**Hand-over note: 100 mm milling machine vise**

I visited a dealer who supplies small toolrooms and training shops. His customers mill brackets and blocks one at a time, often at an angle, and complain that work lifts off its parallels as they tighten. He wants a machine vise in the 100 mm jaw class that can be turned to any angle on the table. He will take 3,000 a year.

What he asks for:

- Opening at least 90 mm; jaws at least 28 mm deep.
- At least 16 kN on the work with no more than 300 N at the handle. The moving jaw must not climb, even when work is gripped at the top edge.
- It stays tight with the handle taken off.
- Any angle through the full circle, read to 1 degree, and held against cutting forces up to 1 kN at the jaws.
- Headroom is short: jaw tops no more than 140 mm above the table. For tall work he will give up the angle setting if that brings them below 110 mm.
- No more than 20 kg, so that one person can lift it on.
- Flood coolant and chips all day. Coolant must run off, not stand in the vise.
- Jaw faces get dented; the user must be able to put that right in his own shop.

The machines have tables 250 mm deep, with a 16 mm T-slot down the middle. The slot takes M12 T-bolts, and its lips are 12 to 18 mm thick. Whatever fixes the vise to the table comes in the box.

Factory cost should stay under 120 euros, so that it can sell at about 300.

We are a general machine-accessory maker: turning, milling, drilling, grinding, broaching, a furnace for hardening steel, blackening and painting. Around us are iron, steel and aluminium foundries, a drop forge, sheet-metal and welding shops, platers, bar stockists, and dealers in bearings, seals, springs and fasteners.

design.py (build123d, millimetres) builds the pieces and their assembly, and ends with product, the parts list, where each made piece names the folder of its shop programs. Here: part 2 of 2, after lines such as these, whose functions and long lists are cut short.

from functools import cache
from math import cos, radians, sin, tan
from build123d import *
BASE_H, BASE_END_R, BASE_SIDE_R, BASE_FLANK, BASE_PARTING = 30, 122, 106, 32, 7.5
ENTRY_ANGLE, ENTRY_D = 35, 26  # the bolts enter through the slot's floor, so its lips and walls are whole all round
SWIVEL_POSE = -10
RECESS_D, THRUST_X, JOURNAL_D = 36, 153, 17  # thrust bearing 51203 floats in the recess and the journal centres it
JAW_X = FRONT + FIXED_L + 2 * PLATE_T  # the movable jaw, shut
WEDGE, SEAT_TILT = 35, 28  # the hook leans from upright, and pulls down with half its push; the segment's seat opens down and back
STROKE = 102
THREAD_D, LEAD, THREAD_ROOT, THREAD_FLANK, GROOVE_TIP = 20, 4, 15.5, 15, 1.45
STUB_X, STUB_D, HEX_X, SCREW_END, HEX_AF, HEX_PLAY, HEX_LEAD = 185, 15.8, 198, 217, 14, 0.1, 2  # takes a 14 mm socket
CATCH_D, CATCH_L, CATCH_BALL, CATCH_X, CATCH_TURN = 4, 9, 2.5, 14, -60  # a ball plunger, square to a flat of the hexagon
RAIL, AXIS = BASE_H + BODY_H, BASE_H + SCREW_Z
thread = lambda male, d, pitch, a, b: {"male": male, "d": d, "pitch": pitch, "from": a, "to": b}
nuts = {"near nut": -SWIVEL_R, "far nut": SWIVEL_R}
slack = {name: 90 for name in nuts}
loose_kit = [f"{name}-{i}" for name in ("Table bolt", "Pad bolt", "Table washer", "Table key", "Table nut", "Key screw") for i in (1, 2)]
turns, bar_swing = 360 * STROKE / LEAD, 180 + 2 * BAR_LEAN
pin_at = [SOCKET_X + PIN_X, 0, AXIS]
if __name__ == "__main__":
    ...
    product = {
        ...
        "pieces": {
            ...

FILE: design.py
            "Key screw": {"bought": "slotted cheese head screw ISO 1207 M6x12", "material": "steel", "finish": "brass plated", "threads": [thread(True, 6, 1, [0, 0, 0], [0, 0, -12])]},
        },
        "bodies": {
            "base": ["Swivel base-1", "Pivot-1"],
            "vise": ["Body-1", "Oiler-1", "Cross key-1", "Fixed jaw-1", "Jaw bolt-1", "Jaw bolt-2", "Jaw plate-1", "Plate screw-1", "Plate screw-2",
                     "Swivel bolt-1", "Swivel bolt-2", "Swivel washer-1", "Swivel washer-2", "Bearing housing washer-1", "Bearing balls-1"],
            "near nut": ["Swivel nut-1"],
            "far nut": ["Swivel nut-2"],
            "screw": ["Lead screw-1", "Bearing shaft washer-1", "Collar-1", "Collar screw-1", "Collar screw tip-1"],
            "jaw": ["Wedge nut-1", "Movable jaw-1", "Segment-1", "Adjusting screw-1", "Jaw plate-2", "Plate screw-3", "Plate screw-4"],
            "socket": ["Handle socket-1", "Hinge pin-1", "Catch-1"],
            "bar": ["Handle bar-1"],
        },
        "joins": [
            ["Pivot-1", "Swivel base-1", "press"],
            ["Oiler-1", "Body-1", "press"],
            ["Cross key-1", "Body-1", "press"],  # tight on its two flanks
            ["Hinge pin-1", "Handle socket-1", "press"],
        ],
        "joints": [
            {"name": "swivel", "type": "hinge", "on": "base", "moves": "vise", "at": [0, 0, BASE_H], "axis": [0, 0, 1], "after": slack, "holds_by": ["Body-1", "Swivel base-1"]},
            *[{"name": name, "type": "screw", "on": "vise", "moves": name, "at": [0, y, BASE_H], "axis": [0, 0, 1], "pitch": 1.5, "range": [0, 2880], "comes_out": True} for name, y in nuts.items()],
            {"name": "screw", "type": "hinge", "on": "vise", "moves": "screw", "at": [THRUST_X, 0, AXIS], "axis": [1, 0, 0], "range": [0, turns], "holds_by": ["Lead screw-1", "Wedge nut-1"]},
            {"name": "jaw", "type": "slide", "on": "vise", "moves": "jaw", "at": [JAW_X, 0, RAIL], "axis": [1, 0, 0], "range": [0, STROKE]},
            {"name": "socket", "type": "slide", "on": "screw", "moves": "socket", "at": [HEX_X, 0, AXIS], "axis": [1, 0, 0], "range": [0, SCREW_END - HEX_X], "comes_out": True},
            {"name": "bar", "type": "hinge", "on": "socket", "moves": "bar", "at": pin_at, "axis": [0, 1, 0], "range": [0, bar_swing], "holds_by": "hand"},
        ],
        "couples": [{"follows": "jaw", "drive": "screw", "ratio": LEAD / 360, "left": True, "between": ["Wedge nut-1", "Lead screw-1"]}],
        "stops": [
            {"joint": "jaw", "at": 0, "between": ["Jaw plate-2", "Jaw plate-1"]},
            {"joint": "jaw", "at": STROKE, "between": ["Wedge nut-1", "Lead screw-1"]},
            *[{"joint": "bar", "at": end, "between": ["Handle bar-1", "Handle socket-1"]} for end in (0, bar_swing)],
        ],
        "order": [
            {"put": ["Swivel base-1"]},
            {"put": ["Pivot-1"], "from": [0, 0, 1], "travel": 30},
            *[{"put": [f"Swivel bolt-{i}"], "turn": {"at": [0, 0, 0], "axis": [0, 0, 1], "angle": ENTRY_ANGLE + SWIVEL_POSE - start},
               "path": [[0, 0, -70]]} for i, start in ((1, -90), (2, 90))],
            {"group": "drive", "steps": [
                {"put": ["Lead screw-1"]},
                {"put": ["Bearing shaft washer-1", "Bearing balls-1", "Bearing housing washer-1"], "from": [1, 0, 0], "travel": 80},
                {"put": ["Wedge nut-1"], "from": [-1, 0, 0], "travel": 44, "lead": -LEAD, "at": [0, 0, AXIS]}]},
            {"group": "movable jaw", "steps": [
                {"put": ["Movable jaw-1"]},
                {"put": ["Jaw plate-2"], "from": [-1, 0, 0], "travel": 20},
                {"put": ["Plate screw-3", "Plate screw-4"], "from": [-1, 0, 0], "travel": 30},
                {"put": ["Segment-1"], "path": [[20, 0, -20 * tan(radians(SEAT_TILT))], [0, 0, -25]]}]},  # grease holds it in its seat until the jaw is on
            {"group": "fixed jaw", "steps": [
                {"put": ["Fixed jaw-1"]},
                {"put": ["Jaw plate-1"], "from": [1, 0, 0], "travel": 20},
                {"put": ["Plate screw-1", "Plate screw-2"], "from": [1, 0, 0], "travel": 30}]},
            {"group": "vise", "steps": [
                {"put": ["Body-1"]},
                {"put": ["Oiler-1"], "from": [0, 0, 1], "travel": 20},
                {"put": ["@drive"], "from": [-1, 0, 0], "travel": 350},
                {"put": ["Collar-1"], "from": [1, 0, 0], "travel": 55},
                {"put": ["Collar screw-1", "Collar screw tip-1"], "from": [0, -1, 0], "travel": 80},
                {"put": ["@movable jaw"], "path": [[-10, 0, 0], [0, 0, 40]]},
                {"put": ["Adjusting screw-1"], "from": [1, 0, 0], "travel": 35},
                {"put": ["Cross key-1"], "from": [0, 0, 1], "travel": 20},
                {"put": ["@fixed jaw"], "from": [0, 0, 1], "travel": 40},
                {"put": ["Jaw bolt-1", "Jaw bolt-2"], "from": [0, 0, -1], "travel": 85}]},
            {"put": ["@vise"], "from": [0, 0, 1], "travel": 50},
            {"put": ["Swivel washer-1", "Swivel washer-2"], "from": [0, 0, 1], "travel": 20},
            {"put": ["Swivel nut-1", "Swivel nut-2"], "from": [0, 0, 1], "travel": 20},
            {"group": "handle", "steps": [
                {"put": ["Handle socket-1"]},
                {"put": ["Handle bar-1"], "from": [1, 0, 0], "travel": 30},
                {"put": ["Hinge pin-1"], "from": [0, -1, 0], "travel": 45},
                {"put": ["Catch-1"], "from": [0, -sin(radians(CATCH_TURN)), cos(radians(CATCH_TURN))], "travel": 20}]},
            {"put": ["@handle"], "from": [1, 0, 0], "travel": 30},
            {"put": loose_kit, "from": [0, 0, 1], "travel": 30},
        ],
        "beside": loose_kit,
        "edge": [1, 0, 205],
        "show": [
            {"move": {"screw": 4680}, "seconds": 2.5, "steady": True},
            {"move": slack, "seconds": 0.3},
            {"move": {"swivel": 45}, "seconds": 0.8},
            {"move": {"swivel": 0}, "seconds": 0.8},
            {"move": {name: 0 for name in nuts}, "seconds": 0.3},
            {"move": {"screw": 0}, "seconds": 2.5, "steady": True},
        ],
        "spec": {
            "work": [{"drive": "screw", "by": "arm", "out": "jaw", "travel": STROKE, "newtons": 19000}],
            "loads": [{"joint": "screw", "newton_metres": 46}],  # 300 N at the ball: 22 kN in the screw and the rated 19 kN at the jaw, with a friction of 0.15
        },
    }
